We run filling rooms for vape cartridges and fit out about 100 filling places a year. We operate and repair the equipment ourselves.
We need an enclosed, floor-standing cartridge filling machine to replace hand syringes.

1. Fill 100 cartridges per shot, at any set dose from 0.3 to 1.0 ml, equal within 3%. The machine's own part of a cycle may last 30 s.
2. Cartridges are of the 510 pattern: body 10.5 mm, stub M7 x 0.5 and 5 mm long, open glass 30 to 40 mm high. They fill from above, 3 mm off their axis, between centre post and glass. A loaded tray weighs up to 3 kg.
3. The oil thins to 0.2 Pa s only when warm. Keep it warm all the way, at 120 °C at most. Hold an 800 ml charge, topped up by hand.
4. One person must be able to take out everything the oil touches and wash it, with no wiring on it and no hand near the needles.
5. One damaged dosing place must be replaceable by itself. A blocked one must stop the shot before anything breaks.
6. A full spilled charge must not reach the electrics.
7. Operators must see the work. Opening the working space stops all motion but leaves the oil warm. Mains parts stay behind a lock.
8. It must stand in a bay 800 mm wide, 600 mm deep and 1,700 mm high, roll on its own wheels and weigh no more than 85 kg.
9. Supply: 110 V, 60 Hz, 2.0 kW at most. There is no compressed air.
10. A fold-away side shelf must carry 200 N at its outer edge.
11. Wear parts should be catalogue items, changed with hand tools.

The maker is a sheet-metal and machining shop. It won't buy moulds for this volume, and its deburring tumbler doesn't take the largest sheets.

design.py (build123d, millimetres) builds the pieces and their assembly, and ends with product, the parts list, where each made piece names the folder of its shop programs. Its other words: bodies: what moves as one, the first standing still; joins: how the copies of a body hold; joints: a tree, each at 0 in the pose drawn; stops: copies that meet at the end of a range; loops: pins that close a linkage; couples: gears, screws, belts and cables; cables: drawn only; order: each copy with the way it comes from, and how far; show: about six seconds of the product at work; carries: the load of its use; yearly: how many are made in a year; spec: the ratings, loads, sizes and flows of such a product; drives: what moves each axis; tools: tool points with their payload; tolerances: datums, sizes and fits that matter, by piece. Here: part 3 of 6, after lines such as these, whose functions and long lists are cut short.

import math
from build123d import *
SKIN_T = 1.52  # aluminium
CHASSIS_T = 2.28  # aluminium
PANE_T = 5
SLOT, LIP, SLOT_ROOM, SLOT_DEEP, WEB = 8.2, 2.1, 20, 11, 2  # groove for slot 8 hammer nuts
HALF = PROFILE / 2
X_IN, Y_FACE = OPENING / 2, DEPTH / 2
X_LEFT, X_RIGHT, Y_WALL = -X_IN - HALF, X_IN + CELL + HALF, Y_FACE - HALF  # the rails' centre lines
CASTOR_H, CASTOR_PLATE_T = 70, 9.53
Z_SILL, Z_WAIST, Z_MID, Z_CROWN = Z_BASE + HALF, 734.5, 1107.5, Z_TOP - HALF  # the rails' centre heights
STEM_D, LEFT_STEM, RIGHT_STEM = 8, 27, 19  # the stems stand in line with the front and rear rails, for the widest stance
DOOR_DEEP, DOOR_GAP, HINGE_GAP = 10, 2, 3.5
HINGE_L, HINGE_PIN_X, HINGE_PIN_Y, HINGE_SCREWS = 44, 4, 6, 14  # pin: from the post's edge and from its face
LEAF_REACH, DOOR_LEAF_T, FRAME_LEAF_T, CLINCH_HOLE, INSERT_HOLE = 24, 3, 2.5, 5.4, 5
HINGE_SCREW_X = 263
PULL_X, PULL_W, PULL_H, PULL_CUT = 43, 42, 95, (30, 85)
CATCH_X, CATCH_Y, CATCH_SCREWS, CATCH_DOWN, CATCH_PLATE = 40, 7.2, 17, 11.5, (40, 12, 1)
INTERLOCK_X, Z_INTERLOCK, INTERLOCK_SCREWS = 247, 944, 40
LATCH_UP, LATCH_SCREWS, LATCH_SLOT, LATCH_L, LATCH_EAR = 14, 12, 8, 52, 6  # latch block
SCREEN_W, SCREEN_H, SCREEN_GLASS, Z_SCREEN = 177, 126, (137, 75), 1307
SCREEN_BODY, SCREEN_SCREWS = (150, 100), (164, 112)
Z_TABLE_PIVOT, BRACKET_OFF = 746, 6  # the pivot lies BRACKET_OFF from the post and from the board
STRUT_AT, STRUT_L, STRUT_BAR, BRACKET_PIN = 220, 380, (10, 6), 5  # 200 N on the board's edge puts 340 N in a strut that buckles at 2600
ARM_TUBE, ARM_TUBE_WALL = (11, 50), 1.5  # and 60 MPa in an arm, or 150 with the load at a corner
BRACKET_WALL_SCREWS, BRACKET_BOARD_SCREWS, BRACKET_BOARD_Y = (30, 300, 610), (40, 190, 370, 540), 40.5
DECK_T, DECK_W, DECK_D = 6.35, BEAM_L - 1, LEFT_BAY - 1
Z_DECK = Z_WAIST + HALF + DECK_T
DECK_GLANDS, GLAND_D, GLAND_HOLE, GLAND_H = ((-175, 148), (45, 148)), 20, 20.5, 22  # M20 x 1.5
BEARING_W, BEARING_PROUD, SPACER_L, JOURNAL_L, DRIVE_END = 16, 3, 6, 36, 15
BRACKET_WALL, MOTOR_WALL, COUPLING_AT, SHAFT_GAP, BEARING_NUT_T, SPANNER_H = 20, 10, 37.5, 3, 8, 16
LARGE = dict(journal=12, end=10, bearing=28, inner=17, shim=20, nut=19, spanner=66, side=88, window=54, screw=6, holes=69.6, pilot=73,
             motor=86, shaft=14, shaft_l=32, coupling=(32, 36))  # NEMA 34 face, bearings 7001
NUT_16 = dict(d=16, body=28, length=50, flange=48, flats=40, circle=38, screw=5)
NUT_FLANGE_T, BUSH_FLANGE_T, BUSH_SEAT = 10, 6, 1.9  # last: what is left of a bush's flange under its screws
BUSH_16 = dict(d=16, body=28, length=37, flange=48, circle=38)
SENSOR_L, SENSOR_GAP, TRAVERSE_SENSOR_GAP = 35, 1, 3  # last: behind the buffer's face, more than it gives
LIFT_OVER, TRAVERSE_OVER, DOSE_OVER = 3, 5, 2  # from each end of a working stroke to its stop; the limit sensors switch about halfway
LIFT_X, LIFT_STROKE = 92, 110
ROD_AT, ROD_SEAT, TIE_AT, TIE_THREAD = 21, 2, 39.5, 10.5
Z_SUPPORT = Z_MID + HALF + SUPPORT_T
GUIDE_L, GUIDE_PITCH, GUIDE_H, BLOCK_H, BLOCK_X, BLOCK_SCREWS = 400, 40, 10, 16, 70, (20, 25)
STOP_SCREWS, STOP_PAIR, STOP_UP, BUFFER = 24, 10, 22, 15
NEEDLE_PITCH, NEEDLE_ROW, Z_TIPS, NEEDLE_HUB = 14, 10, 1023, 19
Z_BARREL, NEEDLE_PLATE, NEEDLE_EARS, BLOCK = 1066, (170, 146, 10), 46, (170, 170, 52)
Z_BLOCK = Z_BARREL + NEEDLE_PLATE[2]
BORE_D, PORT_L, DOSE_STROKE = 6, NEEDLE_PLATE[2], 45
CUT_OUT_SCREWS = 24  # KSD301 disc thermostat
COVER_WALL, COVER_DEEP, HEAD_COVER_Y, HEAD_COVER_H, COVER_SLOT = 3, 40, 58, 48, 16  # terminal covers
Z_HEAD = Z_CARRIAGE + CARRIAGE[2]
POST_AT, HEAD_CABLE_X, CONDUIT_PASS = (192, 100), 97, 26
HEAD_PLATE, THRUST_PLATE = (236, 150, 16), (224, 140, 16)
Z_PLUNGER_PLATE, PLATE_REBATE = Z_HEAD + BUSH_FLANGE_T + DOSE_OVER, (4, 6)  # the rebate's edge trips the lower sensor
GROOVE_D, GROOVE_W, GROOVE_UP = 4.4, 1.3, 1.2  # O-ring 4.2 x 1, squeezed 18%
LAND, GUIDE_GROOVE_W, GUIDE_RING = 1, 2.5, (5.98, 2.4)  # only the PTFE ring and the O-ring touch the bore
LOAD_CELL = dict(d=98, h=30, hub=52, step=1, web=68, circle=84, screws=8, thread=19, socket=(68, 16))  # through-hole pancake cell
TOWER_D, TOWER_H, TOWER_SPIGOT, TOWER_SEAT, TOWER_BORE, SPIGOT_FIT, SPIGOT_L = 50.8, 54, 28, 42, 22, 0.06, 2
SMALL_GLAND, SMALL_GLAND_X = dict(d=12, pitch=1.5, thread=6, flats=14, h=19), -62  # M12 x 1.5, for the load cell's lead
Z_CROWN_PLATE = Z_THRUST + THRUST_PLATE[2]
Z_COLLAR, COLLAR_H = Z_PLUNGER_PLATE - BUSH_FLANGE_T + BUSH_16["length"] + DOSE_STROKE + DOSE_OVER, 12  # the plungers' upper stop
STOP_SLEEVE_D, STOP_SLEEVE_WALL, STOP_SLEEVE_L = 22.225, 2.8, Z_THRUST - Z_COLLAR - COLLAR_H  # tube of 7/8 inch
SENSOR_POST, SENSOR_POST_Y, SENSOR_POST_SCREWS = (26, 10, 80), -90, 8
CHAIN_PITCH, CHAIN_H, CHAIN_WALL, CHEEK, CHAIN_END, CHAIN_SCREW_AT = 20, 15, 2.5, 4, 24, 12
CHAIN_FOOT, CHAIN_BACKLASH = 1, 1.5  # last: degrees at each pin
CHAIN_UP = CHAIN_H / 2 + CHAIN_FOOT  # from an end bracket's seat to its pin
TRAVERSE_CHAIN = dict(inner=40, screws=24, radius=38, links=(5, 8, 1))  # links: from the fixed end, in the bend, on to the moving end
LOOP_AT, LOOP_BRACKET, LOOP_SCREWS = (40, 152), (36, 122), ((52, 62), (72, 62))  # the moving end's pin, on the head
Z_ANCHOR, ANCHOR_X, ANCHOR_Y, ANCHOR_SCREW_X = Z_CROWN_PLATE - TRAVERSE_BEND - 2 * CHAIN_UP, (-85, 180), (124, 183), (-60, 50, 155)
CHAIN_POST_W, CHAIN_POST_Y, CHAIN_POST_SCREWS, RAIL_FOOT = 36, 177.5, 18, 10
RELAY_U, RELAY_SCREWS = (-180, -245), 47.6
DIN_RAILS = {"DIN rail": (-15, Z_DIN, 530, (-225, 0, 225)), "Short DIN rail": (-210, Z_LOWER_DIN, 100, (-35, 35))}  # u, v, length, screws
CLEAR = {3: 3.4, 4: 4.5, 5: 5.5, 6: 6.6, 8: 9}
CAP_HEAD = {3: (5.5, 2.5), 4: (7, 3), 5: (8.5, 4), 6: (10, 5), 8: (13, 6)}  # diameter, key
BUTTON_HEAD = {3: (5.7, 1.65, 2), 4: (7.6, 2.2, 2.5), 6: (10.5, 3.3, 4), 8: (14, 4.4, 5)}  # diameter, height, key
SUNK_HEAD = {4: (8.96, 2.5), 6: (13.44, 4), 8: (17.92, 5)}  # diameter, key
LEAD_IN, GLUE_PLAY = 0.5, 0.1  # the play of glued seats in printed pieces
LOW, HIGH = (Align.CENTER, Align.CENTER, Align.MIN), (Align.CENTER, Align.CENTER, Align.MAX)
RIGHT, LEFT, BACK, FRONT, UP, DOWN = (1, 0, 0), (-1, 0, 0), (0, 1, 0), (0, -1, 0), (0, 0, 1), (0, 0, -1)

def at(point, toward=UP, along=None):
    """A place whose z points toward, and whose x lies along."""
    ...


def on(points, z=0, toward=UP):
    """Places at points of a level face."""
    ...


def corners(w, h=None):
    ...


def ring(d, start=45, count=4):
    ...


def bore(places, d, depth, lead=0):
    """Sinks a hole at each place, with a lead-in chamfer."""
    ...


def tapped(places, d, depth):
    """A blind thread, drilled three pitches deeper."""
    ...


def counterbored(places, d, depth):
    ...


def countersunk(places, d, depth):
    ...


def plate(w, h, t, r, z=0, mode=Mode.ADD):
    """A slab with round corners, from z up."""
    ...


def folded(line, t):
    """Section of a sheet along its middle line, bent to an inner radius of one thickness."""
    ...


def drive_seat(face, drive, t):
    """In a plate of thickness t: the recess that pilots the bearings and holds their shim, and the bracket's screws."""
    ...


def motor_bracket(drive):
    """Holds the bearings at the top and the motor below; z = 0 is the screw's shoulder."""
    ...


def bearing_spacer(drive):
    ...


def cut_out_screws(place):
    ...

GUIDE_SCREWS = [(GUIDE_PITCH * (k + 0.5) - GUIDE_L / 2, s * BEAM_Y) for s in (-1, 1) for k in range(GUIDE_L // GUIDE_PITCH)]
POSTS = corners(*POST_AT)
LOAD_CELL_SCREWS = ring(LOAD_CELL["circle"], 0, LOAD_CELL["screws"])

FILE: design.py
def make_stop_sleeve():
    """Backs a stop collar against the thrust plate, so that the drive can't push it up its post."""
    with BuildPart() as sleeve:
        Cylinder(STOP_SLEEVE_D / 2, STOP_SLEEVE_L, align=LOW)
        bore([at((0, 0, STOP_SLEEVE_L))], STOP_SLEEVE_D - 2 * STOP_SLEEVE_WALL, STOP_SLEEVE_L)
    return sleeve.part


def make_thrust_plate():
    t = THRUST_PLATE[2]
    with BuildPart() as crown:
        plate(*THRUST_PLATE, 16)
        drive_seat(at((0, 0, t)), LARGE, t)
        bore(on(POSTS, 0, DOWN), BUSH_16["d"], ROD_SEAT, 0.3)
        bore(on(POSTS, t), CLEAR[8], t)
        bore(on(LOOP_SCREWS, t), 4, t)
        bore(on([(HEAD_CABLE_X, 0)], t), GLAND_HOLE, t)
        bore(on([(SMALL_GLAND_X, 0)], t), SMALL_GLAND["d"], t)
    return crown.part


def make_dosing_bracket():
    return motor_bracket(LARGE)


def make_dosing_spacer():
    return bearing_spacer(LARGE)


PLUNGER_SENSOR_UP = [Z_PLUNGER_PLATE - Z_HEAD + z for z in (PLATE_REBATE[1] - DOSE_OVER / 2, HEAD_PLATE[2] + DOSE_STROKE + DOSE_OVER / 2)]


def make_sensor_post():
    with BuildPart() as post:
        Box(*SENSOR_POST, align=LOW)
        bore([at((0, -SENSOR_POST[1] / 2, z), FRONT) for z in PLUNGER_SENSOR_UP], 8, SENSOR_POST[1])
        tapped(on([(s * SENSOR_POST_SCREWS, 0) for s in (-1, 1)], 0, DOWN), 4, 10)
    return post.part


LOOP_HOLES = on([(LOOP_AT[0] + CHAIN_SCREW_AT, LOOP_AT[1] + s * TRAVERSE_CHAIN["screws"] / 2) for s in (-1, 1)], CHASSIS_T)


def make_loop_bracket():
    """Reaches back from the thrust plate; the moving end of the head's chain hangs under it."""
    with BuildPart() as bracket:
        with BuildSketch():
            with Locations((LOOP_AT[0] + CHEEK, LOOP_AT[1] + TRAVERSE_CHAIN["inner"] / 2 + CHEEK)):
                RectangleRounded(*LOOP_BRACKET, 4, align=(Align.MIN, Align.MAX))
        extrude(amount=CHASSIS_T)
        bore(on(LOOP_SCREWS, CHASSIS_T), CLEAR[4], CHASSIS_T)
        bore(LOOP_HOLES, CLEAR[3], CHASSIS_T)
    return bracket.part


X_TRAVERSE_CHAIN = LOOP_AT[0] - LIFT_X + (TRAVERSE_CHAIN["links"][0] - TRAVERSE_CHAIN["links"][2]) * CHAIN_PITCH  # the fixed end's pin
ANCHOR_LINE = [(Y_WALL + RAIL_FOOT, Z_MID + HALF + CHASSIS_T / 2), (ANCHOR_Y[1], Z_MID + HALF + CHASSIS_T / 2), (ANCHOR_Y[1], Z_ANCHOR - CHASSIS_T / 2), (ANCHOR_Y[0], Z_ANCHOR - CHASSIS_T / 2)]
ANCHOR_FEET = on([(x, Y_WALL) for x in ANCHOR_SCREW_X], Z_MID + HALF + CHASSIS_T)
ANCHOR_HOLES = on([(X_TRAVERSE_CHAIN + CHAIN_SCREW_AT, LOOP_AT[1] + s * TRAVERSE_CHAIN["screws"] / 2) for s in (-1, 1)], Z_ANCHOR - CHASSIS_T, DOWN)


def make_loop_anchor():
    """A shelf on the rear rail: the head's chain rolls on it, above the ball screw."""
    with BuildPart() as anchor:
        extrude(Plane.YZ.offset(ANCHOR_X[0]) * folded(ANCHOR_LINE, CHASSIS_T), amount=ANCHOR_X[1] - ANCHOR_X[0], dir=RIGHT)
        bore(ANCHOR_FEET, CLEAR[4], CHASSIS_T)
        bore(ANCHOR_HOLES, CLEAR[3], CHASSIS_T)
    return anchor.part


# ---------------------------------------------------------------- standard fasteners

def hexagon(flats, height, z=0, mode=Mode.ADD):
    with BuildSketch(Plane.XY.offset(z)) as outline:
        RegularPolygon(flats / 2, 6, major_radius=False)
    extrude(outline.sketch, amount=height, mode=mode)


def screw(d, length, head, key, socket, pin=False):
    """head: its outline from the bearing face up, as radius and height."""
    tip = min(0.6, 0.12 * d)
    with BuildPart() as bolt:
        with BuildSketch(Plane.XZ):
            Polygon((0, -length), (d / 2 - tip, -length), (d / 2, tip - length), *head, (0, head[-1][1]), align=None)
        revolve(axis=Axis.Z)
        hexagon(key, socket, head[-1][1] - socket, Mode.SUBTRACT)
        if pin:  # only a hollow key turns it
            with Locations((0, 0, head[-1][1] - socket - 0.5)):
                Cylinder(0.2 * key, socket, align=LOW)
    return bolt.part


def make_cap_screw(d, length, pin=False):
    r, key = CAP_HEAD[d][0] / 2, CAP_HEAD[d][1]
    return screw(d, length, [(d / 2, 0), (r, 0), (r, 0.9 * d), (r - 0.08 * d, d)], key, 0.55 * d, pin)


def make_button_screw(d, length):
    across, h, key = BUTTON_HEAD[d]
    r = across / 2
    return screw(d, length, [(d / 2, 0), (r, 0), (r, 0.15 * h), (0.9 * r, 0.4 * h), (0.7 * r, 0.75 * h), (0.45 * r, h)], key, 0.6 * h)


def make_sunk_screw(d, length, pin=False):
    r, key = SUNK_HEAD[d][0] / 2, SUNK_HEAD[d][1]
    return screw(d, length, [(d / 2, d / 2 - r), (r, 0)], key, 0.44 * d, pin)


def make_set_screw(d, length):
    return screw(d, length, [(d / 2, 0)], d / 2, 0.39 * min(length, 6))


SHOULDER_SCREW_D = 4  # shoulder diameter, h8
SHOULDER_SCREW_L = 6  # shoulder length, +0.25 / 0
SHOULDER_SCREW_M = 3  # thread, major diameter
SHOULDER_SCREW_PITCH = 0.5  # thread pitch
SHOULDER_SCREW_B = 7  # thread length below the shoulder, neck included
SHOULDER_SCREW_NECK = 2.2  # neck diameter between thread and shoulder
SHOULDER_SCREW_NECKW = 1.5  # neck length, without thread
SHOULDER_SCREW_RELIEF = 1  # grinding relief under the head, where the shoulder doesn't guide
SHOULDER_SCREW_HEAD = 7  # head diameter
SHOULDER_SCREW_K = 3  # head height
SHOULDER_SCREW_HEX = 2  # hexagon socket, across flats
SHOULDER_SCREW_SOCKET = 1.5  # socket depth


def make_shoulder_screw_screw():
    down = (Align.CENTER, Align.CENTER, Align.MAX)
    with BuildPart() as screw:
        with Locations((0, 0, SHOULDER_SCREW_L + SHOULDER_SCREW_K)):
            Cylinder(SHOULDER_SCREW_HEAD / 2, SHOULDER_SCREW_K, align=down)
        chamfer(screw.edges().group_by(Axis.Z)[-1], 0.04 * SHOULDER_SCREW_HEAD)
        with BuildSketch(Plane.XY.offset(SHOULDER_SCREW_L + SHOULDER_SCREW_K)):
            RegularPolygon(SHOULDER_SCREW_HEX / 2, 6, major_radius=False)
        extrude(amount=-SHOULDER_SCREW_SOCKET, mode=Mode.SUBTRACT)
        with Locations((0, 0, SHOULDER_SCREW_L)):
            Cylinder(0.47 * SHOULDER_SCREW_D, SHOULDER_SCREW_RELIEF, align=down)
        with Locations((0, 0, SHOULDER_SCREW_L - SHOULDER_SCREW_RELIEF)):
            Cylinder(SHOULDER_SCREW_D / 2, SHOULDER_SCREW_L - SHOULDER_SCREW_RELIEF, align=down)  # the ground shoulder
        chamfer(screw.edges().group_by(Axis.Z)[0], 0.03 * SHOULDER_SCREW_D)
        Cylinder(SHOULDER_SCREW_NECK / 2, SHOULDER_SCREW_NECKW, align=down)
        with Locations((0, 0, -SHOULDER_SCREW_NECKW)):
            Cylinder(SHOULDER_SCREW_M / 2, SHOULDER_SCREW_B - SHOULDER_SCREW_NECKW, align=down)  # the thread, at its major diameter
        chamfer(screw.edges().group_by(Axis.Z)[0], 0.6 * SHOULDER_SCREW_PITCH)
    return screw.part


def make_wood_screw(d, length):
    with BuildPart() as bolt:
        with BuildSketch(Plane.XZ):
            Polygon((0, -length), (0.15, -length), (d / 2, 1.2 * d - length), (d / 2, -d / 2), (d, 0), (0, 0), align=None)
        revolve(axis=Axis.Z)
        for angle in (0, 90):
            Box(d, 0.8, 3, rotation=(0, 0, angle), mode=Mode.SUBTRACT)
    return bolt.part


def make_nut(d, flats, height):
    with BuildPart() as nut:
        hexagon(flats, height)
        bore([at((0, 0, height))], d, height)
    return nut.part


def make_nylon_nut(d, flats, height):
    with BuildPart() as nut:
        hexagon(flats, 0.8 * d)
        Cylinder(0.47 * flats, height, align=LOW)
        bore([at((0, 0, height))], d, height)
    return nut.part


def make_bearing_nut(drive):
    """It is locked by its own set screw, which presses a brass pad on the thread."""
    with BuildPart() as nut:
        add(make_nut(drive["journal"], drive["nut"], BEARING_NUT_T))
        bore([at((0, drive["nut"] / 2, BEARING_NUT_T / 2), BACK)], 2, 1.5)
    return nut.part


def make_ring(bore_d, outer_d, height):
    with BuildPart() as washer:
        Cylinder(outer_d / 2, height, align=LOW)
        bore([at((0, 0, height))], bore_d, height)
    return washer.part


def make_clinch_nut():
    with BuildPart() as nut:
        Cylinder(7.9 / 2, 2, align=LOW)
        Cylinder(CLINCH_HOLE / 2, 0.9, align=HIGH)
        bore([at((0, 0, 2))], 4, 3)
    return nut.part


def make_insert():
    with BuildPart() as insert:
        Cylinder(INSERT_HOLE / 2, PANE_T, align=HIGH)
        bore([at((0, 0, 0))], 4, PANE_T)
    return insert.part


def make_pin(d, length, edge=0.6, align=LOW):
    with BuildPart() as pin:
        Cylinder(d / 2, length, align=align)
        chamfer(pin.edges().filter_by(GeomType.CIRCLE), edge)
    return pin.part


HAMMER = dict(length=16, width=7.8, thick=4.2, bevel=1.8, rib=1.6)


def make_hammer_nut(d):
    half, width, thick, bevel = HAMMER["length"] / 2, HAMMER["width"], HAMMER["thick"], HAMMER["bevel"]
    with BuildPart() as nut:
        with BuildSketch(Plane.YZ):
            Polygon((-half, 0), (-half, bevel - thick), (bevel - half, -thick), (half - bevel, -thick), (half, bevel - thick), (half, 0), align=None)
        extrude(amount=width / 2, both=True)
        for length, height, mode in ((2 * half, -thick, Mode.INTERSECT), (width, HAMMER["rib"], Mode.ADD)):
            with BuildSketch() as plan:
                Rectangle(width, length)
                fillet([v for v in plan.vertices() if v.X * v.Y > 0], width * 0.45)  # it turns one way only
            extrude(amount=height, mode=mode)
        Cylinder(d / 2, 4 * thick, mode=Mode.SUBTRACT)
    return nut.part


# ---------------------------------------------------------------- bought fittings

CASTOR = dict(wheel=50, tread=18, trail=22, head=36, cup=4, sheet=2, king=12, stem=15, hub=22, axle=6, reach=59)
CASTOR_AXLE = (CASTOR["trail"], 0, CASTOR["wheel"] / 2 - CASTOR_H)


def make_castor_head():
    c = CASTOR
    with BuildPart() as head:
        Cylinder(c["head"] / 2, c["cup"], align=HIGH)
        fillet(head.edges().sort_by(Axis.Z)[-1], c["cup"] / 2)
        Cylinder(c["king"] / 2, c["cup"] + c["sheet"] + 2.4, align=HIGH)
        with Locations((0, 0, -c["cup"] - c["sheet"] - 0.4)):
            Cylinder(c["king"] / 2 + 2.5, 2, align=HIGH)
        Cylinder(STEM_D / 2, c["stem"], align=LOW)
        chamfer(head.edges().sort_by(Axis.Z)[-1], 0.8)
    return head.part


def make_castor_fork(brake=False):
    c, top, axle = CASTOR, -CASTOR["cup"] - 0.2, (CASTOR_AXLE[0], CASTOR_AXLE[2])
    with BuildPart() as fork:
        with BuildSketch(Plane.XY.offset(top)):
            Circle(c["head"] / 2)
            Rectangle(c["head"] * 0.7, c["hub"] + 2 * c["sheet"])
        extrude(amount=-c["sheet"])
        for s in (-1, 1):
            with BuildSketch(Plane.XZ.offset(s * (c["hub"] + c["sheet"]) / 2)):
                with Locations((0, top - c["sheet"] / 2)):
                    Rectangle(c["head"] * 0.7, c["sheet"])
                with Locations(axle):
                    Circle(c["axle"] * 1.3)
                make_hull()
            extrude(amount=c["sheet"] / 2, both=True)
        if brake:
            with BuildSketch(Plane.XZ):
                with Locations(axle):
                    Circle(c["wheel"] / 2 + 4.5)
                    Circle(c["wheel"] / 2 + 2, mode=Mode.SUBTRACT)
                    with Locations((0, c["wheel"] / 2)):
                        Rectangle(c["wheel"] * 0.54, c["wheel"] * 0.3, mode=Mode.INTERSECT)
                with Locations((c["reach"], axle[1] + c["wheel"] * 0.42 + 1.5)):
                    Rectangle(c["reach"] - c["trail"] - c["wheel"] / 4, 3, align=(Align.MAX, Align.MIN))
            extrude(amount=c["hub"] / 2, both=True)
        with Locations(at(CASTOR_AXLE, FRONT)):
            Cylinder(c["axle"] * 0.85, c["hub"] + 2 * c["sheet"] + c["axle"] * 0.8)
            Cylinder(c["axle"] * 0.85, c["hub"], mode=Mode.SUBTRACT)
            Cylinder(c["axle"] / 2, c["hub"])
        Cylinder(c["king"] / 2 + 0.1, 2 * (c["cup"] + c["sheet"] + 0.2), mode=Mode.SUBTRACT)
    return fork.part


def make_castor_wheel():
    c = CASTOR
    with BuildPart() as wheel:
        with Locations(at(CASTOR_AXLE, FRONT)):
            Cylinder(c["wheel"] / 2, c["tread"])
            fillet(wheel.edges().filter_by(GeomType.CIRCLE), c["tread"] * 0.2)
            Cylinder(c["wheel"] * 0.37, c["tread"], mode=Mode.SUBTRACT)
            Cylinder(c["wheel"] * 0.37, c["tread"] / 2)
            Cylinder(c["axle"] * 1.15, c["hub"] - 0.4)
            Cylinder(c["axle"] / 2 + 0.1, c["hub"], mode=Mode.SUBTRACT)
    return wheel.part


KNUCKLE, KNUCKLE_MIDDLE = 10, 15
FRAME_LEAF_SCREWS = [at((HINGE_PIN_X + FRAME_LEAF_T, HINGE_PIN_Y + HALF, s * HINGE_SCREWS), RIGHT, UP) for s in (-1, 1)]
DOOR_LEAF_SCREWS = [at((X_IN + HINGE_PIN_X - HINGE_SCREW_X, HINGE_PIN_Y - DOOR_LEAF_T, s * HINGE_SCREWS), FRONT) for s in (-1, 1)]


def make_hinge_frame_leaf():
    """The pin runs along z; x points at the door, y into the cabinet."""
    with BuildPart() as leaf:
        with BuildSketch():
            Circle(KNUCKLE / 2)
            Rectangle(HINGE_PIN_X + FRAME_LEAF_T, HINGE_PIN_Y, align=(Align.MIN, Align.MIN))
            with Locations((HINGE_PIN_X, HINGE_PIN_Y)):
                Rectangle(FRAME_LEAF_T, HALF + 7.5, align=(Align.MIN, Align.MIN))
        extrude(amount=HINGE_L / 2, both=True)
        Cylinder(KNUCKLE / 2 + 0.2, KNUCKLE_MIDDLE, mode=Mode.SUBTRACT)
        Box(KNUCKLE, HINGE_PIN_Y + 0.3, KNUCKLE_MIDDLE, align=(Align.MIN, Align.MIN, Align.CENTER), mode=Mode.SUBTRACT)
        Cylinder(2, HINGE_L)
        countersunk(FRAME_LEAF_SCREWS, 4, FRAME_LEAF_T)
    return leaf.part


def make_hinge_door_leaf():
    start = HINGE_PIN_X + HINGE_GAP
    with BuildPart() as leaf:
        with BuildSketch(Plane.XZ.offset(-HINGE_PIN_Y)):
            with Locations((start, 0)):
                RectangleRounded(LEAF_REACH - start, HINGE_L, 3, align=(Align.MIN, Align.CENTER))
        extrude(amount=DOOR_LEAF_T)
        Cylinder(KNUCKLE / 2, KNUCKLE_MIDDLE - 0.3)
        Box(start + 1, KNUCKLE / 2, KNUCKLE_MIDDLE - 0.3, align=(Align.MIN, Align.MIN, Align.CENTER))
        Cylinder(2.05, HINGE_L, mode=Mode.SUBTRACT)
        countersunk(DOOR_LEAF_SCREWS, 4, DOOR_LEAF_T)
    return leaf.part


def make_door_pull():
    w, h = PULL_CUT[0] - 0.1, PULL_CUT[1] - 0.1
    with BuildPart() as pull:
        plate(PULL_W, PULL_H, 2, 2)
        plate(w, h, 16, 1, -16)
        with BuildSketch(Plane.XZ):  # the barbs
            Polygon((-w / 2 - 0.5, -SKIN_T), (-w / 2, -SKIN_T - 3), (w / 2, -SKIN_T - 3), (w / 2 + 0.5, -SKIN_T), align=None)
        extrude(amount=15, both=True)
        plate(w - 3, h - 3, 17, 2, -14.5, Mode.SUBTRACT)
    return pull.part


CATCH_REACH = HALF + CATCH_Y - SKIN_T - CATCH_PLATE[2]


def make_door_catch():
    """Hangs from the rail at z = 0; its poles reach the plate on the door along +y."""
    with BuildPart() as catch:
        plate(46, 16, 3, 2)
        Box(24, 16, CATCH_DOWN + 4.5, align=LOW)
        with Locations((0, 0, CATCH_DOWN)):
            Box(24, CATCH_REACH - 0.8, 9, align=(Align.CENTER, Align.MIN, Align.CENTER))
            with Locations((0, 0, -2.75), (0, 0, 2.75)):
                Box(20, CATCH_REACH, 1.5, align=(Align.CENTER, Align.MIN, Align.CENTER))
        bore(on([(-CATCH_SCREWS, 0), (CATCH_SCREWS, 0)], 3), CLEAR[4], 3)
    return catch.part


def make_catch_plate():
    with BuildPart() as strike:
        plate(*CATCH_PLATE, 2)
    return strike.part


LATCH_OUT, STRIKE_T = 2.5, 1.5


def make_latch_barrel():
    with BuildPart() as barrel:
        Cylinder(5, 50, align=HIGH)
        Cylinder(6.25, 0.6, align=LOW)
        bore([at((0, 0, 0.6))], 6.6, 40)
    return barrel.part


def make_latch_plunger():
    with BuildPart() as plunger:
        with Locations((0, 0, LATCH_OUT)):
            Cylinder(3.25, 30, align=HIGH)
    return plunger.part


def make_latch_strike():
    with BuildPart() as strike:
        with Locations((0, 0, LATCH_OUT)):
            Cylinder(7.5, STRIKE_T, align=LOW)
    return strike.part


def handed(part, hand):
    return part if hand > 0 else mirror(part, Plane.XZ)


Y_STRUT = 9.3  # its face toward the leg

def make_bracket_leg(hand):
    """Wall leg of a folding bracket, about its pivot: x points away from the post, y under the table."""
    low, eye, open_at = -BRACKET_WALL_SCREWS[-1] - 10, BRACKET_OFF - 0.5, math.sqrt(STRUT_L ** 2 - STRUT_AT ** 2)
    with BuildPart() as leg:
        with Locations((-BRACKET_OFF, -8, low)):
            Box(2.5, 17, -low, align=Align.MIN)
        with BuildSketch(Plane.XZ.offset(-6)):
            with Locations((-BRACKET_OFF, low)):
                Rectangle(BRACKET_OFF + eye, -low, align=(Align.MIN, Align.MIN))
            Circle(eye)
            Circle(BRACKET_PIN / 2 + 0.05, mode=Mode.SUBTRACT)
            with Locations((0, -(STRUT_AT + STRUT_L + open_at) / 2)):
                SlotCenterToCenter(STRUT_AT + STRUT_L - open_at, BRACKET_PIN + 0.1, rotation=90, mode=Mode.SUBTRACT)
        extrude(amount=-3)
        bore([at((2.5 - BRACKET_OFF, 0, -z), RIGHT) for z in BRACKET_WALL_SCREWS], CLEAR[6], 2.5)
    return handed(leg.part, hand)


def bracket_rivet(z, length):
    with Locations(at((0, 4.8, z), BACK)):
        Cylinder(BRACKET_PIN / 2, length, align=LOW)
        Cylinder(BRACKET_PIN / 2 + 0.8, 1, align=LOW)


def make_bracket_strut(hand):
    with BuildPart() as strut:
        with BuildSketch(Plane.XZ.offset(-Y_STRUT)):
            with Locations((0, -STRUT_AT - STRUT_L / 2)):
                SlotCenterToCenter(STRUT_L, STRUT_BAR[0], rotation=90)
            with Locations((0, -STRUT_AT)):
                Circle(BRACKET_PIN / 2 + 0.05, mode=Mode.SUBTRACT)
        extrude(amount=-STRUT_BAR[1])
        bracket_rivet(-STRUT_AT - STRUT_L, 5)
    return handed(strut.part, hand)


def make_bracket_arm(hand):
    """A tube under the board, with a solid eye at the pivot."""
    (deep, wide), low, wall = ARM_TUBE, -BRACKET_BOARD_SCREWS[-1] - 20, ARM_TUBE_WALL
    side, eye = BRACKET_BOARD_Y - wide / 2, deep - BRACKET_OFF
    with BuildPart() as arm:
        with Locations((BRACKET_OFF - deep / 2, BRACKET_BOARD_Y, low)):
            Box(deep, wide, -low, align=LOW)
            Box(deep - 2 * wall, wide - 2 * wall, -low - 2 * eye, align=LOW, mode=Mode.SUBTRACT)
        with Locations((-BRACKET_OFF, side, low)):
            Box(BRACKET_OFF - eye, wall, 15, align=Align.MIN)  # rests on the post when folded
        with Locations(at((0, Y_STRUT, 0), BACK)):
            Cylinder(eye, side + wide - Y_STRUT, align=LOW)
        bracket_rivet(0, 5)
        with Locations(at((0, Y_STRUT, -STRUT_AT), BACK)):
            Cylinder(BRACKET_PIN / 2, side - Y_STRUT, align=LOW)
        bore([at((-eye, BRACKET_BOARD_Y, -z), LEFT) for z in BRACKET_BOARD_SCREWS], 4.4, deep, 1.8)
    return handed(arm.part, hand)


def make_grommet(hole):
    with BuildPart() as grommet:
        Cylinder(hole / 2, CHASSIS_T, align=HIGH)
        Cylinder(hole / 2 + 3.5, 2.2, align=LOW)
        with Locations((0, 0, -CHASSIS_T)):
            Cone(hole / 2 - 0.5, hole / 2 + 1, 2.2, align=HIGH)
        bore([at((0, 0, 2.2))], hole - 6, CHASSIS_T + 4.4)
    return grommet.part


GLAND_FLATS, GLAND_THREAD, GLAND_NUT_T, GLAND_WAYS, CONDUIT_IN = 24, 15, 4, ring(8, 0), 8


def make_gland(female=False):
    """Seats on z = 0. The dome nut squeezes a seal with four holes, which grips each lead; spare holes are plugged."""
    with BuildPart() as gland:
        Cylinder(GLAND_FLATS / 2 - 0.5, GLAND_H, align=LOW)
        fillet(gland.edges().sort_by(Axis.Z)[-1], 4)
        hexagon(GLAND_FLATS, 6)
        hexagon(GLAND_FLATS, 7, 9)
        if female:
            bore([at((0, 0, 0), DOWN)], GLAND_D, CONDUIT_IN + 2)
        else:
            Cylinder(GLAND_D / 2, GLAND_THREAD, align=HIGH)
        bore([at((0, 0, GLAND_H - 8))], GLAND_D - 5, GLAND_H + GLAND_THREAD)
        bore(on(GLAND_WAYS, GLAND_H), 5.2, GLAND_H)
    return gland.part


def make_small_gland():
    """Seats on z = 0, and grips one lead."""
    g = SMALL_GLAND
    with BuildPart() as gland:
        Cylinder(g["flats"] / 2 - 0.3, g["h"], align=LOW)
        fillet(gland.edges().sort_by(Axis.Z)[-1], 3)
        hexagon(g["flats"], 4.6)
        hexagon(g["flats"], 6.5, 5.6)
        Cylinder(g["d"] / 2, g["thread"], align=HIGH)
        bore([at((0, 0, g["h"]))], 4.2, g["h"] + g["thread"])
    return gland.part


def chain_cheeks(chain, start, end, eye=False, peg=False):
    """The sides of a link from start to end: an outer eye at x = 0, an inner leaf with a peg one pitch on."""
    half, r = chain["inner"] / 2, CHAIN_H / 2
    for s in (-1, 1):
        for wanted, centre, z in ((eye, 0, half + CHEEK / 2 + 0.1), (peg, CHAIN_PITCH, half)):
            if wanted:
                with BuildSketch(Plane.XY.offset(s * z)) as leaf:
                    with Locations((centre, 0)):
                        Circle(r)
                    with Locations(((centre + start) / 2, 0)):
                        Rectangle(abs(start - centre), CHAIN_H)
                    if not centre:
                        Circle(3.1, mode=Mode.SUBTRACT)
                extrude(leaf.sketch, amount=s * (CHEEK / 2 - 0.1))
        with Locations(((start + end) / 2, 0, s * (half + CHEEK / 2))):
            Box(end - start, CHAIN_H, CHEEK)
        if peg:
            with Locations((CHAIN_PITCH, 0, s * (half + CHEEK / 2))):
                Cylinder(3, CHEEK)


def chain_bar(chain, start, end, side):
    with Locations(((start + end) / 2, side * (CHAIN_H - CHAIN_WALL) / 2, 0)):
        Box(end - start, CHAIN_WALL, chain["inner"])


CHAIN_KNUCKLE = CHAIN_H / 2 + 0.2


def make_chain_link(chain):
    """Its pins lie along z; the chain runs along x and bends toward +y."""
    with BuildPart() as link:
        chain_cheeks(chain, CHAIN_KNUCKLE, CHAIN_PITCH - CHAIN_KNUCKLE, eye=True, peg=True)
        for side in (-1, 1):
            chain_bar(chain, CHAIN_KNUCKLE, CHAIN_PITCH - CHAIN_KNUCKLE, side)
    return link.part


def chain_end_screws(chain, moving):
    x = CHAIN_SCREW_AT if moving else CHAIN_PITCH - CHAIN_SCREW_AT
    return [at((x, -CHAIN_UP, s * chain["screws"] / 2), FRONT) for s in (-1, 1)]


def make_chain_end(chain, moving):
    """Stands in a link's place. The bar across its mouth clamps the cables on a rubber pad."""
    start, end = (CHAIN_KNUCKLE, CHAIN_END) if moving else (CHAIN_PITCH - CHAIN_END, CHAIN_PITCH - CHAIN_KNUCKLE)
    clamp = (end - 6, end) if moving else (start, start + 6)
    with BuildPart() as bracket:
        chain_cheeks(chain, start, end, eye=moving, peg=not moving)
        chain_bar(chain, start, end, -1)
        chain_bar(chain, *clamp, 1)
        with Locations(((start + end) / 2, CHAIN_FOOT / 2 - CHAIN_UP, 0)):
            Box(end - start, CHAIN_FOOT, chain["inner"] + 2 * CHEEK)
        bore(chain_end_screws(chain, moving), 3, CHAIN_FOOT + CHAIN_WALL)
    return bracket.part


INDEX_PLUNGER_D = 8  # body's thread
INDEX_PLUNGER_PITCH = 1  # thread pitch, fine
INDEX_PLUNGER_PIN = 4  # pin diameter, hardened, -0.02 to -0.05
INDEX_PLUNGER_TRAVEL = 4  # the pin stands out by, and draws back by
INDEX_PLUNGER_THREAD = 15  # thread length under the hexagon
INDEX_PLUNGER_AF = 10  # hexagon across flats
INDEX_PLUNGER_HEX = 5  # hexagon height
INDEX_PLUNGER_KNOB = 18  # knob diameter
INDEX_PLUNGER_KNOBH = 17  # knob height


def make_index_plunger_body():
    with BuildPart() as body:
        Cylinder(INDEX_PLUNGER_D / 2, INDEX_PLUNGER_THREAD, align=(Align.CENTER, Align.CENTER, Align.MAX))
        chamfer(body.edges().group_by(Axis.Z)[0], 0.6 * INDEX_PLUNGER_PITCH)
        with BuildSketch():
            RegularPolygon(INDEX_PLUNGER_AF / 2, 6, major_radius=False)
        extrude(amount=INDEX_PLUNGER_HEX)
        Cylinder(INDEX_PLUNGER_PIN / 2 + 0.03, 4 * INDEX_PLUNGER_THREAD, mode=Mode.SUBTRACT)
    return body.part


def make_index_plunger_plunger():
    low, r = INDEX_PLUNGER_HEX + 0.3, INDEX_PLUNGER_KNOB / 2  # the knob's underside
    with BuildPart() as plunger:
        with Locations((0, 0, -INDEX_PLUNGER_THREAD - INDEX_PLUNGER_TRAVEL)):
            Cylinder(INDEX_PLUNGER_PIN / 2, INDEX_PLUNGER_THREAD + INDEX_PLUNGER_TRAVEL + low + 1, align=(Align.CENTER, Align.CENTER, Align.MIN))
        chamfer(plunger.edges().group_by(Axis.Z)[0], 0.08 * INDEX_PLUNGER_PIN)
        with BuildSketch(Plane.XZ):
            with BuildLine():
                neck = Spline((0.62 * r, low), (0.94 * r, low + 0.55 * INDEX_PLUNGER_KNOBH), tangents=((-0.1, 1), (1, 0.9)))
                rim = ThreePointArc(neck @ 1, (r, low + 0.65 * INDEX_PLUNGER_KNOBH), (0.93 * r, low + 0.76 * INDEX_PLUNGER_KNOBH))
                crown = Spline(rim @ 1, (0, low + INDEX_PLUNGER_KNOBH), tangents=((-0.6, 0.5), (-1, 0)))
                Polyline(crown @ 1, (0, low), neck @ 0)
            make_face()
        revolve(axis=Axis.Z)
    return plunger.part


LOCK_GRIP, TONGUE = Y_FACE - Y_WALL - SLOT / 2, (38, 16, 2.5)  # the tongue turns into the post's groove and bears on its lip


def make_lock_barrel():
    with BuildPart() as barrel:
        Cylinder(14, 3, align=LOW)
        chamfer(barrel.edges().sort_by(Axis.Z)[-1], 1.5)
        Cylinder(11, LOCK_GRIP - 0.4, align=HIGH)
        bore([at((0, 0, 3))], 14, 8)
        bore([at((0, 0, 3))], 8.1, LOCK_GRIP + 3)
    return barrel.part


def make_lock_tongue():
    with BuildPart() as tongue:
        with BuildSketch(Plane.XY.offset(-LOCK_GRIP)):
            with Locations((-TONGUE[1] / 2, 0)):
                RectangleRounded(TONGUE[0] + TONGUE[1] / 2, TONGUE[1], 5, align=(Align.MIN, Align.CENTER))
        extrude(amount=-TONGUE[2])
        with Locations((0, 0, -LOCK_GRIP)):
            Cylinder(4, LOCK_GRIP - 5, align=LOW)
            Box(5.5, 5.5, LOCK_GRIP + 1, align=LOW)  # for the key
    return tongue.part


def make_door_stop():
    """Lies on a groove at z = 0; its nose passes under the door's flange and meets the skin along -y."""
    with BuildPart() as stop:
        plate(16, 13, 16, 2)
        with Locations((0, 0, 16)):
            Box(12, HALF - SKIN_T, 8, align=(Align.CENTER, Align.MAX, Align.MAX))
        bore(on([(0, 0)], 16), CLEAR[4], 16)
        bore(on([(0, 0)], 16), 8, 16 - LATCH_EAR)
    return stop.part


CONDUIT_OUT = 12
CONDUIT_L = Z_SUPPORT - Z_DECK + DECK_T + CONDUIT_OUT
Z_HEAD_CONDUIT = Z_BLOCK + HEAD_COVER_H + 0.5
HEAD_CONDUIT_L = Z_CROWN_PLATE + CONDUIT_IN - Z_HEAD_CONDUIT


def make_conduit(d, length):
    with BuildPart() as conduit:
        Cylinder(d / 2, length, align=LOW)
        bore([at((0, 0, length))], d - 3, length, LEAD_IN)
    return conduit.part


# ---------------------------------------------------------------- bought drive parts

def make_ball_screw(nut, drive, length, tail=0):
    """The thread rises from the shoulder at z = 0; the drive end has a flat toward +y."""
    with BuildPart() as spindle:
        Cylinder(nut["d"] / 2, length, align=LOW)
        chamfer(spindle.edges().sort_by(Axis.Z)[-1], LEAD_IN)
        Cylinder(drive["journal"] / 2, JOURNAL_L, align=HIGH)
        Cylinder(drive["end"] / 2, JOURNAL_L + DRIVE_END, align=HIGH)
        chamfer(spindle.edges().sort_by(Axis.Z)[0], LEAD_IN)
        with Locations((0, drive["end"] / 2 - 0.5, -JOURNAL_L - 2)):
            Box(drive["end"], 1, DRIVE_END, align=(Align.CENTER, Align.MIN, Align.MAX), mode=Mode.SUBTRACT)
        if tail:
            Cylinder(4, length + tail, align=LOW)
            chamfer(spindle.edges().sort_by(Axis.Z)[-1], LEAD_IN)
    return spindle.part


def make_ball_nut(nut):
    """The flange seats with its upper face on z = 0; the body rises through the seat."""
    with BuildPart() as body:
        Cylinder(nut["flange"] / 2, NUT_FLANGE_T, align=HIGH)
        Box(nut["flange"], nut["flats"], NUT_FLANGE_T, align=HIGH, mode=Mode.INTERSECT)
        Cylinder(nut["body"] / 2, nut["length"] - NUT_FLANGE_T, align=LOW)
        chamfer(body.edges().sort_by(Axis.Z)[-1], 0.8)
        bore(on(ring(nut["circle"])), CLEAR[nut["screw"]], NUT_FLANGE_T)
        bore([at((0, 0, nut["length"]))], nut["d"] + 0.4, 2 * nut["length"])
    return body.part


def make_bearing_pair(drive, outer):
    """Two angular-contact bearings side by side, behind the shoulder."""
    with BuildPart() as rings:
        with Locations((0, 0, 0), (0, 0, -BEARING_W / 2)):
            Cylinder((drive["bearing"] if outer else drive["inner"]) / 2, BEARING_W / 2, align=HIGH)
        bore([at((0, 0, 0))], drive["inner"] + 0.3 if outer else drive["journal"], BEARING_W)
        if outer:
            bore([at((0, 0, 0)), at((0, 0, -BEARING_W), DOWN)], drive["bearing"] - 6, 0.6)  # the seals lie below the ring's faces
    return rings.part


def coupling_screws(drive):
    """Where each set screw's tip meets its flat: screw side, motor side."""
    return [at((0, d / 2 - 0.5, -COUPLING_AT - z), BACK) for d, z in ((drive["end"], 7), (drive["shaft"], drive["coupling"][1] - 7))]


def make_coupling(drive):
    d, length = drive["coupling"]
    with BuildPart() as coupling:
        with Locations((0, 0, -COUPLING_AT)):
            Cylinder(d / 2, length, align=HIGH)
        for k in (-1, 0, 1):  # the cuts that let it flex
            with Locations((k % 2 * 4 - 2, 0, -COUPLING_AT - length / 2 + 2.5 * k)):
                Box(d, d, 0.6, align=(Align.MIN if k == 0 else Align.MAX, Align.CENTER, Align.CENTER), mode=Mode.SUBTRACT)
        bore([at((0, 0, -COUPLING_AT))], drive["end"], length, LEAD_IN)
        bore([at((0, 0, -COUPLING_AT - length), DOWN)], drive["shaft"], length - DRIVE_END, LEAD_IN)
        bore([p * Pos(0, 0, d) for p in coupling_screws(drive)], 4, d + 2)
    return coupling.part


LIFT_MOTOR, TRAVERSE_MOTOR, DOSING_MOTOR = dict(length=56, brake=30, flange=5), dict(length=56, brake=0, flange=5), dict(length=80, brake=0, flange=10)
ENCODER_L, SOCKET_D, SOCKET_L = 22, 11, 10


def motor_sockets(drive, motor):
    """Mouths of the sockets for power, encoder and brake."""
    y, z = drive["motor"] / 2 + SOCKET_L, -motor["length"] - motor["brake"] - ENCODER_L / 2
    return [at((x, y, h), BACK) for x, h in ((-7, z), (7, z), (0, z + 18))[:3 if motor["brake"] else 2]]


def make_motor_case(drive, motor):
    """Closed-loop stepper: the flange's face lies on z = 0, stack, brake and encoder behind it."""
    side, whole = drive["motor"], motor["length"] + motor["brake"] + ENCODER_L
    with BuildPart() as case:
        plate(side, side, motor["flange"], 4, -motor["flange"])
        with BuildSketch(Plane.XY.offset(-motor["flange"])):
            Rectangle(side, side)
            with Locations(*corners(side)):
                RectangleRounded(side - drive["holes"] + 12, side - drive["holes"] + 12, 5, mode=Mode.SUBTRACT)
        extrude(amount=motor["flange"] - whole)
        for z in {motor["length"], motor["length"] + motor["brake"]}:  # seams of brake and encoder
            plate(side + 2, side + 2, 0.8, 1, -z, Mode.SUBTRACT)
            Cylinder(side / 2 - 2, z + 1, align=HIGH)
        Cylinder(drive["pilot"] / 2, 1.6, align=LOW)
        with Locations(*motor_sockets(drive, motor)):
            Cylinder(SOCKET_D / 2, SOCKET_L + 1, align=HIGH)
        bore(on(corners(drive["holes"])), drive["screw"] + 0.3, motor["flange"])
        bore([at((0, 0, 1.6))], drive["shaft"] + 0.2, motor["length"])
        bore([at((0, 0, -14))], 0.55 * side + 0.4, motor["length"] - 28)
    return case.part


def make_motor_rotor(drive, motor):
    d, out = drive["shaft"], drive["shaft_l"]
    with BuildPart() as rotor:
        with Locations((0, 0, out)):
            Cylinder(d / 2, out + motor["length"] - 3, align=HIGH)
        chamfer(rotor.edges().sort_by(Axis.Z)[-1], LEAD_IN)
        with Locations((0, d / 2 - 0.5, out)):
            Box(d, 1, 18, align=(Align.CENTER, Align.MIN, Align.MAX), mode=Mode.SUBTRACT)
        with Locations((0, 0, -14.2)):
            Cylinder(0.55 * drive["motor"] / 2, motor["length"] - 28.4, align=HIGH)
    return rotor.part


def make_ball_bush(bush, start):
    """The flange seats with its upper face on z = 0."""
    with BuildPart() as sleeve:
        Cylinder(bush["flange"] / 2, BUSH_FLANGE_T, align=HIGH)
        Cylinder(bush["body"] / 2, bush["length"] - BUSH_FLANGE_T, align=LOW)
        chamfer(sleeve.edges().sort_by(Axis.Z)[-1], LEAD_IN)
        holes = on(ring(bush["circle"], start), -BUSH_FLANGE_T, DOWN)
        bore(holes, CLEAR[4], BUSH_FLANGE_T)
        bore(holes, 7.5, BUSH_FLANGE_T - BUSH_SEAT)
        bore([at((0, 0, -BUSH_FLANGE_T), DOWN)], bush["d"] + 0.04, bush["length"])
    return sleeve.part


def make_guide_shaft(d, length, thread):
    with BuildPart() as shaft:
        add(make_pin(d, length, LEAD_IN))
        bore([at((0, 0, length)), at((0, 0, 0), DOWN)], thread, 2.5 * thread)
    return shaft.part


def make_shaft_collar():
    with BuildPart() as collar:
        add(make_ring(16.04, 28, COLLAR_H))
        bore([at((0, 14, 6), BACK)], 6, 10)
    return collar.part


def guide_section(play):
    w, waist = 7.5 + play, 6.3 + play
    side = [(w, -play), (w, 4.5), (waist, 5.8), (waist, 6.8), (w, 8), (w, GUIDE_H + play)]
    with BuildSketch() as section:
        Polygon(*side, *[(-y, z) for y, z in side[::-1]], align=None)
    return Plane.YZ * section.sketch


def make_guide_rail():
    with BuildPart() as guide:
        extrude(guide_section(0), amount=GUIDE_L / 2, both=True)
        holes = on([(x, 0) for x, y in GUIDE_SCREWS if y > 0], GUIDE_H)
        bore(holes, 3.5, GUIDE_H)
        bore(holes, 6, 4.5)
    return guide.part


def make_guide_block():
    with BuildPart() as block:
        with Locations((0, 0, 4)):
            Box(26.7, 32, BLOCK_H - 4, align=LOW)
            Box(42.1, 31, BLOCK_H - 4.6, align=LOW)
        extrude(guide_section(0.15), amount=25, both=True, mode=Mode.SUBTRACT)
        bore(on(corners(*BLOCK_SCREWS), BLOCK_H), 3, 4)
    return block.part


def make_buffer():
    with BuildPart() as buffer:
        add(make_pin(BUFFER, BUFFER))
        Cylinder(2, 10, align=HIGH)
    return buffer.part


def make_needle():
    """The gasket above its hexagon seals on the needle plate at z = 0."""
    length = Z_BARREL - Z_TIPS
    with BuildPart() as needle:
        Cylinder(2.5, PORT_L - 1, align=LOW)
        Cylinder(3.5, 0.6, align=HIGH)
        hexagon(7, -5.4, -0.6)
        Cylinder(3, NEEDLE_HUB, align=HIGH)
        Cylinder(1.65 / 2, length, align=HIGH)
        bore([at((0, 0, PORT_L))], 1.2, length + PORT_L)
    return needle.part


def make_plunger_seal():
    with BuildPart() as seal:
        Torus(2.6, 0.5)
    return seal.part


def make_guide_ring():
    """Split, so that it springs over the piston and has room to grow."""
    with BuildPart() as band:
        add(make_ring(GROOVE_D, *GUIDE_RING))
        Box(BORE_D, 0.5, GUIDE_RING[1], align=(Align.MIN, Align.CENTER, Align.MIN), mode=Mode.SUBTRACT)
    return band.part


# ---------------------------------------------------------------- bought electrics

LEAD_STUB, PROBE_H, HEATER_PLAY = 14, 16, 0.02


def make_cartridge_heater(d, length):
    """The lead end lies on z = 0, the rod reaches into its bore."""
    with BuildPart() as heater:
        Cylinder(d / 2 - HEATER_PLAY, length, align=HIGH)
        Cylinder(2.5, LEAD_STUB, align=LOW)
    return heater.part


TERMINAL, TERMINAL_SEAT, TERMINAL_POLE, TERMINAL_UP = (24, 18, 15), 6, 7.5, 8


def terminal_mouth(pole, side):
    return at((pole * TERMINAL_POLE, side * TERMINAL[1] / 2, TERMINAL_UP), (0, side, 0))


def make_heater_terminal():
    with BuildPart() as block:
        plate(*TERMINAL, 1.5)
        bore(on([(0, 0)], TERMINAL[2]), CLEAR[3], TERMINAL[2])
        bore(on([(0, 0)], TERMINAL[2]), 6, TERMINAL[2] - TERMINAL_SEAT)
        bore([terminal_mouth(pole, side) for pole in (-1, 1) for side in (-1, 1)], 3.5, 1)
        bore(on(corners(2 * TERMINAL_POLE, 8), TERMINAL[2]), 4, 2)
    return block.part


def make_probe():
    with BuildPart() as sensor:
        Cylinder(2.5, 8, align=HIGH)
        hexagon(8, 6)
        Cylinder(3, PROBE_H, align=LOW)
    return sensor.part


CUT_OUT = dict(cap=17, body=15, body_h=11, top=20, tabs=12, long=32, ear=0.7)


def make_cut_out():
    """Disc thermostat; its cap lies on z = 0."""
    c = CUT_OUT
    with BuildPart() as thermostat:
        with BuildSketch():
            Circle(c["cap"] / 2 + 1.6)
            SlotOverall(c["long"], c["long"] - CUT_OUT_SCREWS)
        extrude(amount=c["ear"])
        Cylinder(c["cap"] / 2, 2, align=LOW)
        Cylinder(c["body"] / 2, c["body_h"], align=LOW)
        with GridLocations(c["tabs"], 0, 2, 1):
            Box(0.8, 6.3, c["top"], align=LOW)
        bore(cut_out_screws(Pos(0, 0, c["ear"])), CLEAR[3], c["ear"])
    return thermostat.part


LUG_T, LUG_REACH, LUG_H = 0.8, 8, 11


def make_earth_lug():
    """A ring with its barrel bent upright."""
    with BuildPart() as lug:
        with BuildSketch():
            Circle(4.25)
            Rectangle(LUG_REACH, 3.4, align=(Align.MIN, Align.CENTER))
            Circle(2.15, mode=Mode.SUBTRACT)
        extrude(amount=LUG_T)
        with Locations((LUG_REACH, 0, 0)):
            Cylinder(2, LUG_H, align=LOW)
        bore([at((LUG_REACH, 0, LUG_H))], 2.4, 1)
    return lug.part


LOAD_CELL_SOCKET = at((-LOAD_CELL["socket"][0], 0, LOAD_CELL["socket"][1]), LEFT)


def make_load_cell():
    """Stands on its rim at z = 0; the hub is clear of the plate and proud on top. The amplifier sits in the boss behind the socket."""
    c, rim = LOAD_CELL, LOAD_CELL["h"] - LOAD_CELL["step"]
    with BuildPart() as cell:
        add(make_pin(c["d"] - SPIGOT_FIT, rim, LEAD_IN))
        Cylinder(c["hub"] / 2, c["h"], align=LOW)
        with Locations(LOAD_CELL_SOCKET):
            Cylinder(SOCKET_D / 2, SOCKET_L, align=HIGH)
        with Locations(LOAD_CELL_SOCKET * Pos(0, 0, -SOCKET_L)):
            Box(24, 20, 11, align=HIGH)
        bore([at((0, 0, 0), DOWN)], c["web"], c["step"])
        bore([at((0, 0, c["h"]))], TOWER_SPIGOT, SPIGOT_L + 0.5, LEAD_IN)
        bore([at((0, 0, c["h"]))], TOWER_BORE, c["h"])
        bore(on(ring(NUT_16["circle"]), c["h"]), 5, c["thread"])
        counterbored(on(LOAD_CELL_SCREWS, rim), 5, rim)
    return cell.part


TRAY_SENSOR, TRAY_SENSOR_SCREWS, TRAY_SENSOR_NOSE = (34, 25, 11), 24, 17


def make_tray_sensor():
    """Lies on the mullion at z = 0, with x along the groove, and looks along +y."""
    with BuildPart() as eye:
        with Locations((0, TRAY_SENSOR_NOSE, 0)):
            Box(*TRAY_SENSOR, align=(Align.CENTER, Align.MAX, Align.MIN))
        bore([at((s * 4, TRAY_SENSOR_NOSE, TRAY_SENSOR[2] / 2), BACK) for s in (-1, 1)], 6, 0.5)
        bore(on([(s * TRAY_SENSOR_SCREWS / 2, 0) for s in (-1, 1)], TRAY_SENSOR[2]), CLEAR[4], TRAY_SENSOR[2])
    return eye.part


def make_proximity_sensor():
    """Its sensing face lies on z = 0."""
    return make_pin(8, SENSOR_L, 0.3)


BEZEL_D, BEZEL_H, BUTTON_DEEP = 29.5, 11, 52


def make_button_barrel():
    with BuildPart() as barrel:
        Cylinder(BEZEL_D / 2, BEZEL_H, align=LOW)
        chamfer(barrel.edges().sort_by(Axis.Z)[-1], 1)
        Cylinder(11, 20, align=HIGH)
        bore([at((0, 0, BEZEL_H))], 22.8, 9)
    return barrel.part


def make_start_button():
    with BuildPart() as button:
        with Locations((0, 0, BEZEL_H)):
            Cylinder(11.25, 5, align=HIGH)
            Cylinder(5, 9, align=HIGH)
    return button.part


def make_stop_head():
    with BuildPart() as head:
        with Locations((0, 0, BEZEL_H + 5)):
            Cylinder(16, 13, align=LOW)
            fillet(head.edges().sort_by(Axis.Z)[-1], 5)
            Cylinder(11.25, BEZEL_H + 3, align=HIGH)
    return head.part


def make_contact_block():
    with BuildPart() as block:
        plate(30, 38, BUTTON_DEEP - 14, 2, -BUTTON_DEEP)
        bore([at((0, 0, -14))], 22, 6)
        bore(on(corners(20, 26), -BUTTON_DEEP, DOWN), 6, 2)
    return block.part


def make_key_switch():
    with BuildPart() as lock:
        Cylinder(11, 3, align=LOW)
        chamfer(lock.edges().sort_by(Axis.Z)[-1], 1.5)
        Cylinder(9.5, 32, align=HIGH)
        with Locations((0, 0, 3)):
            Box(1.8, 9, 10, mode=Mode.SUBTRACT)
    return lock.part


SCREEN_BEZEL_T, SCREEN_DEEP = 6, 34


def make_touch_panel():
    with BuildPart() as panel:
        plate(SCREEN_W, SCREEN_H, SCREEN_BEZEL_T, 3)
        chamfer(panel.edges().group_by(Axis.Z)[-1], 1.5)
        plate(*SCREEN_BODY, SCREEN_DEEP, 2, -SCREEN_DEEP)
        plate(*SCREEN_GLASS, 2, 0.5, SCREEN_BEZEL_T - 2, Mode.SUBTRACT)
        with Locations((50, -25, -SCREEN_DEEP)):
            Box(32, 14, 6, align=HIGH)  # socket for supply and data
        bore(on(corners(*SCREEN_SCREWS), 0, DOWN), 3, 4.5)
    return panel.part


def make_touch_glass():
    with BuildPart() as glass:
        plate(*SCREEN_GLASS, 1, 0.5, SCREEN_BEZEL_T - 2)
    return glass.part


INTERLOCK = (25, 92, 13)
INTERLOCK_Y, INTERLOCK_FEET = 5.5, 53  # the switch's face, behind the post's groove


def make_interlock_key():
    with BuildPart() as key:
        plate(*INTERLOCK, 3, -INTERLOCK[2])
        bore(on([(0, -INTERLOCK_SCREWS), (0, INTERLOCK_SCREWS)]), 4, INTERLOCK[2])
    return key.part


def make_interlock_switch():
    """Its foot lies on the post at z = 0, x runs along the groove."""
    with BuildPart() as switch:
        with Locations((0, -4.5, 0)):
            Box(2 * INTERLOCK_FEET + 14, INTERLOCK_Y + INTERLOCK[2] + 4.5, 3, align=(Align.CENTER, Align.MIN, Align.MIN))
        with Locations((0, INTERLOCK_Y, 0)):
            Box(INTERLOCK[1], INTERLOCK[2], X_IN - INTERLOCK_X + INTERLOCK[0] / 2, align=(Align.CENTER, Align.MIN, Align.MIN))
        bore(on([(-INTERLOCK_FEET, 0), (INTERLOCK_FEET, 0)], 3), CLEAR[4], 3)
    return switch.part


DIN_W, DIN_H = 35, 7.5  # EN 60715 top-hat rail
FUSE_HOLDER = (18, 80, 62)
MODULES = {"PLC": (185, (130, 90, 75)), "Temperature module": (90, (55, 90, 75)), "Safety relay": (34, (45, 99, 100)),
           "Terminal row": (-55, (120, 50, 45)), "Basin fuse": (-138, FUSE_HOLDER), "Head fuse": (-158, FUSE_HOLDER), "Contactor": (-192, (45, 77, 86)),
           "Control fuse": (-226, FUSE_HOLDER), "Main breaker": (-255, (36, 85, 72)),
           "Mains terminals": (-185, (40, 50, 45)), "Earth terminals": (-232, (50, 50, 45))}  # place along the rail, size


def rail_of(module):
    return "Short DIN rail" if module.endswith(" terminals") else "DIN rail"


def make_din_rail(name):
    length, screws = DIN_RAILS[name][2:]
    with BuildPart() as top_hat:
        with BuildSketch(Plane.YZ):
            side = [(13.5, 0), (13.5, DIN_H - 1), (DIN_W / 2, DIN_H - 1), (DIN_W / 2, DIN_H), (12.5, DIN_H), (12.5, 1)]
            Polygon(*side, *[(-y, z) for y, z in side[::-1]], align=None)
        extrude(amount=length / 2, both=True)
        bore(on([(along, 0) for along in screws], 1), CLEAR[4], 1)
    return top_hat.part


def make_module(name):
    """A device that clips on the top-hat rail, with a row of terminals on each shoulder."""
    w, h, deep = MODULES[name][1]
    shoulder = 0.65 * deep
    with BuildPart() as module:
        with Locations((0, 0, 4)):
            Box(w, h, shoulder, align=LOW)
            Box(w, h / 2, deep, align=LOW)
        Box(w, DIN_W - 1, 2 * DIN_H, mode=Mode.SUBTRACT)
        with Locations((0, 0, DIN_H)):
            Box(w, DIN_W, 1, align=HIGH, mode=Mode.SUBTRACT)
        with Locations((0, 0, shoulder + 4)):
            with GridLocations(10, 0.78 * h, max(int(w // 10), 1), 2):
                Cylinder(2.5, 4, mode=Mode.SUBTRACT)
    return module.part


def make_driver(size):
    """Stands on the narrow side of its heat sink."""
    w, h, deep = size
    with BuildPart() as driver:
        Box(w, h, 3, align=LOW)
        Box(w, h - 18, deep, align=LOW)
        with Locations((w / 2, 0, deep / 2 + 4)):
            with GridLocations(0, 9, 1, int(h // 9) - 3):
                Box(12, 5, deep - 2, mode=Mode.SUBTRACT)
        with Locations((-w / 6, 0, deep)):
            with GridLocations(0, (h - 22) / 3, 1, 3):
                Box(12, h / 5, 9, align=LOW)  # plugs for pulses, encoder and power
        bore(on([(0, h / 2 - 4.5), (0, 4.5 - h / 2)], 3), CLEAR[4], 3)
    return driver.part


def make_supply(size, screws, d):
    w, h, deep = size
    with BuildPart() as supply:
        Box(w, h, deep, align=LOW)
        with Locations((-w / 2, 0, deep)):
            Box(34, h - 10, 24, mode=Mode.SUBTRACT)  # the terminals' step
        with Locations((8.5 - w / 2, 0, deep - 12)):
            with GridLocations(0, 9.5, 1, int(h // 9.5) - 3):
                Cylinder(3, 3, align=LOW)
        with Locations((15, 0, deep)):
            with GridLocations(9, 0, int(w // 14), 1):
                Box(4, h - 30, 2, mode=Mode.SUBTRACT)
        bore(on(corners(*screws), 0, DOWN), d, 5)
    return supply.part


RELAY_TERMINALS = {"line": (-12.7, -22), "load": (12.7, -22), "plus": (-12.7, 22), "minus": (12.7, 22)}  # the switch at one end, its input at the other


def make_heater_relay():
    with BuildPart() as relay:
        Box(45, 60, 23, align=LOW)
        bore(on(RELAY_TERMINALS.values(), 23), 8, 3)
        with Locations((0, 30, 3), (0, -30, 3)):
            Box(10, 22, 20, align=LOW, mode=Mode.SUBTRACT)
        bore(on([(0, RELAY_SCREWS / 2), (0, -RELAY_SCREWS / 2)], 3), CLEAR[4], 3)
    return relay.part


SPRING_WASHER_T = 0.9
RING_TERMINAL_HOLE = 4.3  # hole in the ring
RING_TERMINAL_B = 8.5  # ring's outer diameter
RING_TERMINAL_T = 0.8  # ring thickness
RING_TERMINAL_F = 7.8  # from the stud's axis to the sleeve
RING_TERMINAL_H = 10.5  # sleeve length
RING_TERMINAL_BARREL = 4.0  # barrel's outer diameter; its bore is BARREL - 2 T
RING_TERMINAL_BARRELL = 4.8  # barrel length
RING_TERMINAL_SLEEVE = 4.9  # sleeve diameter before crimping
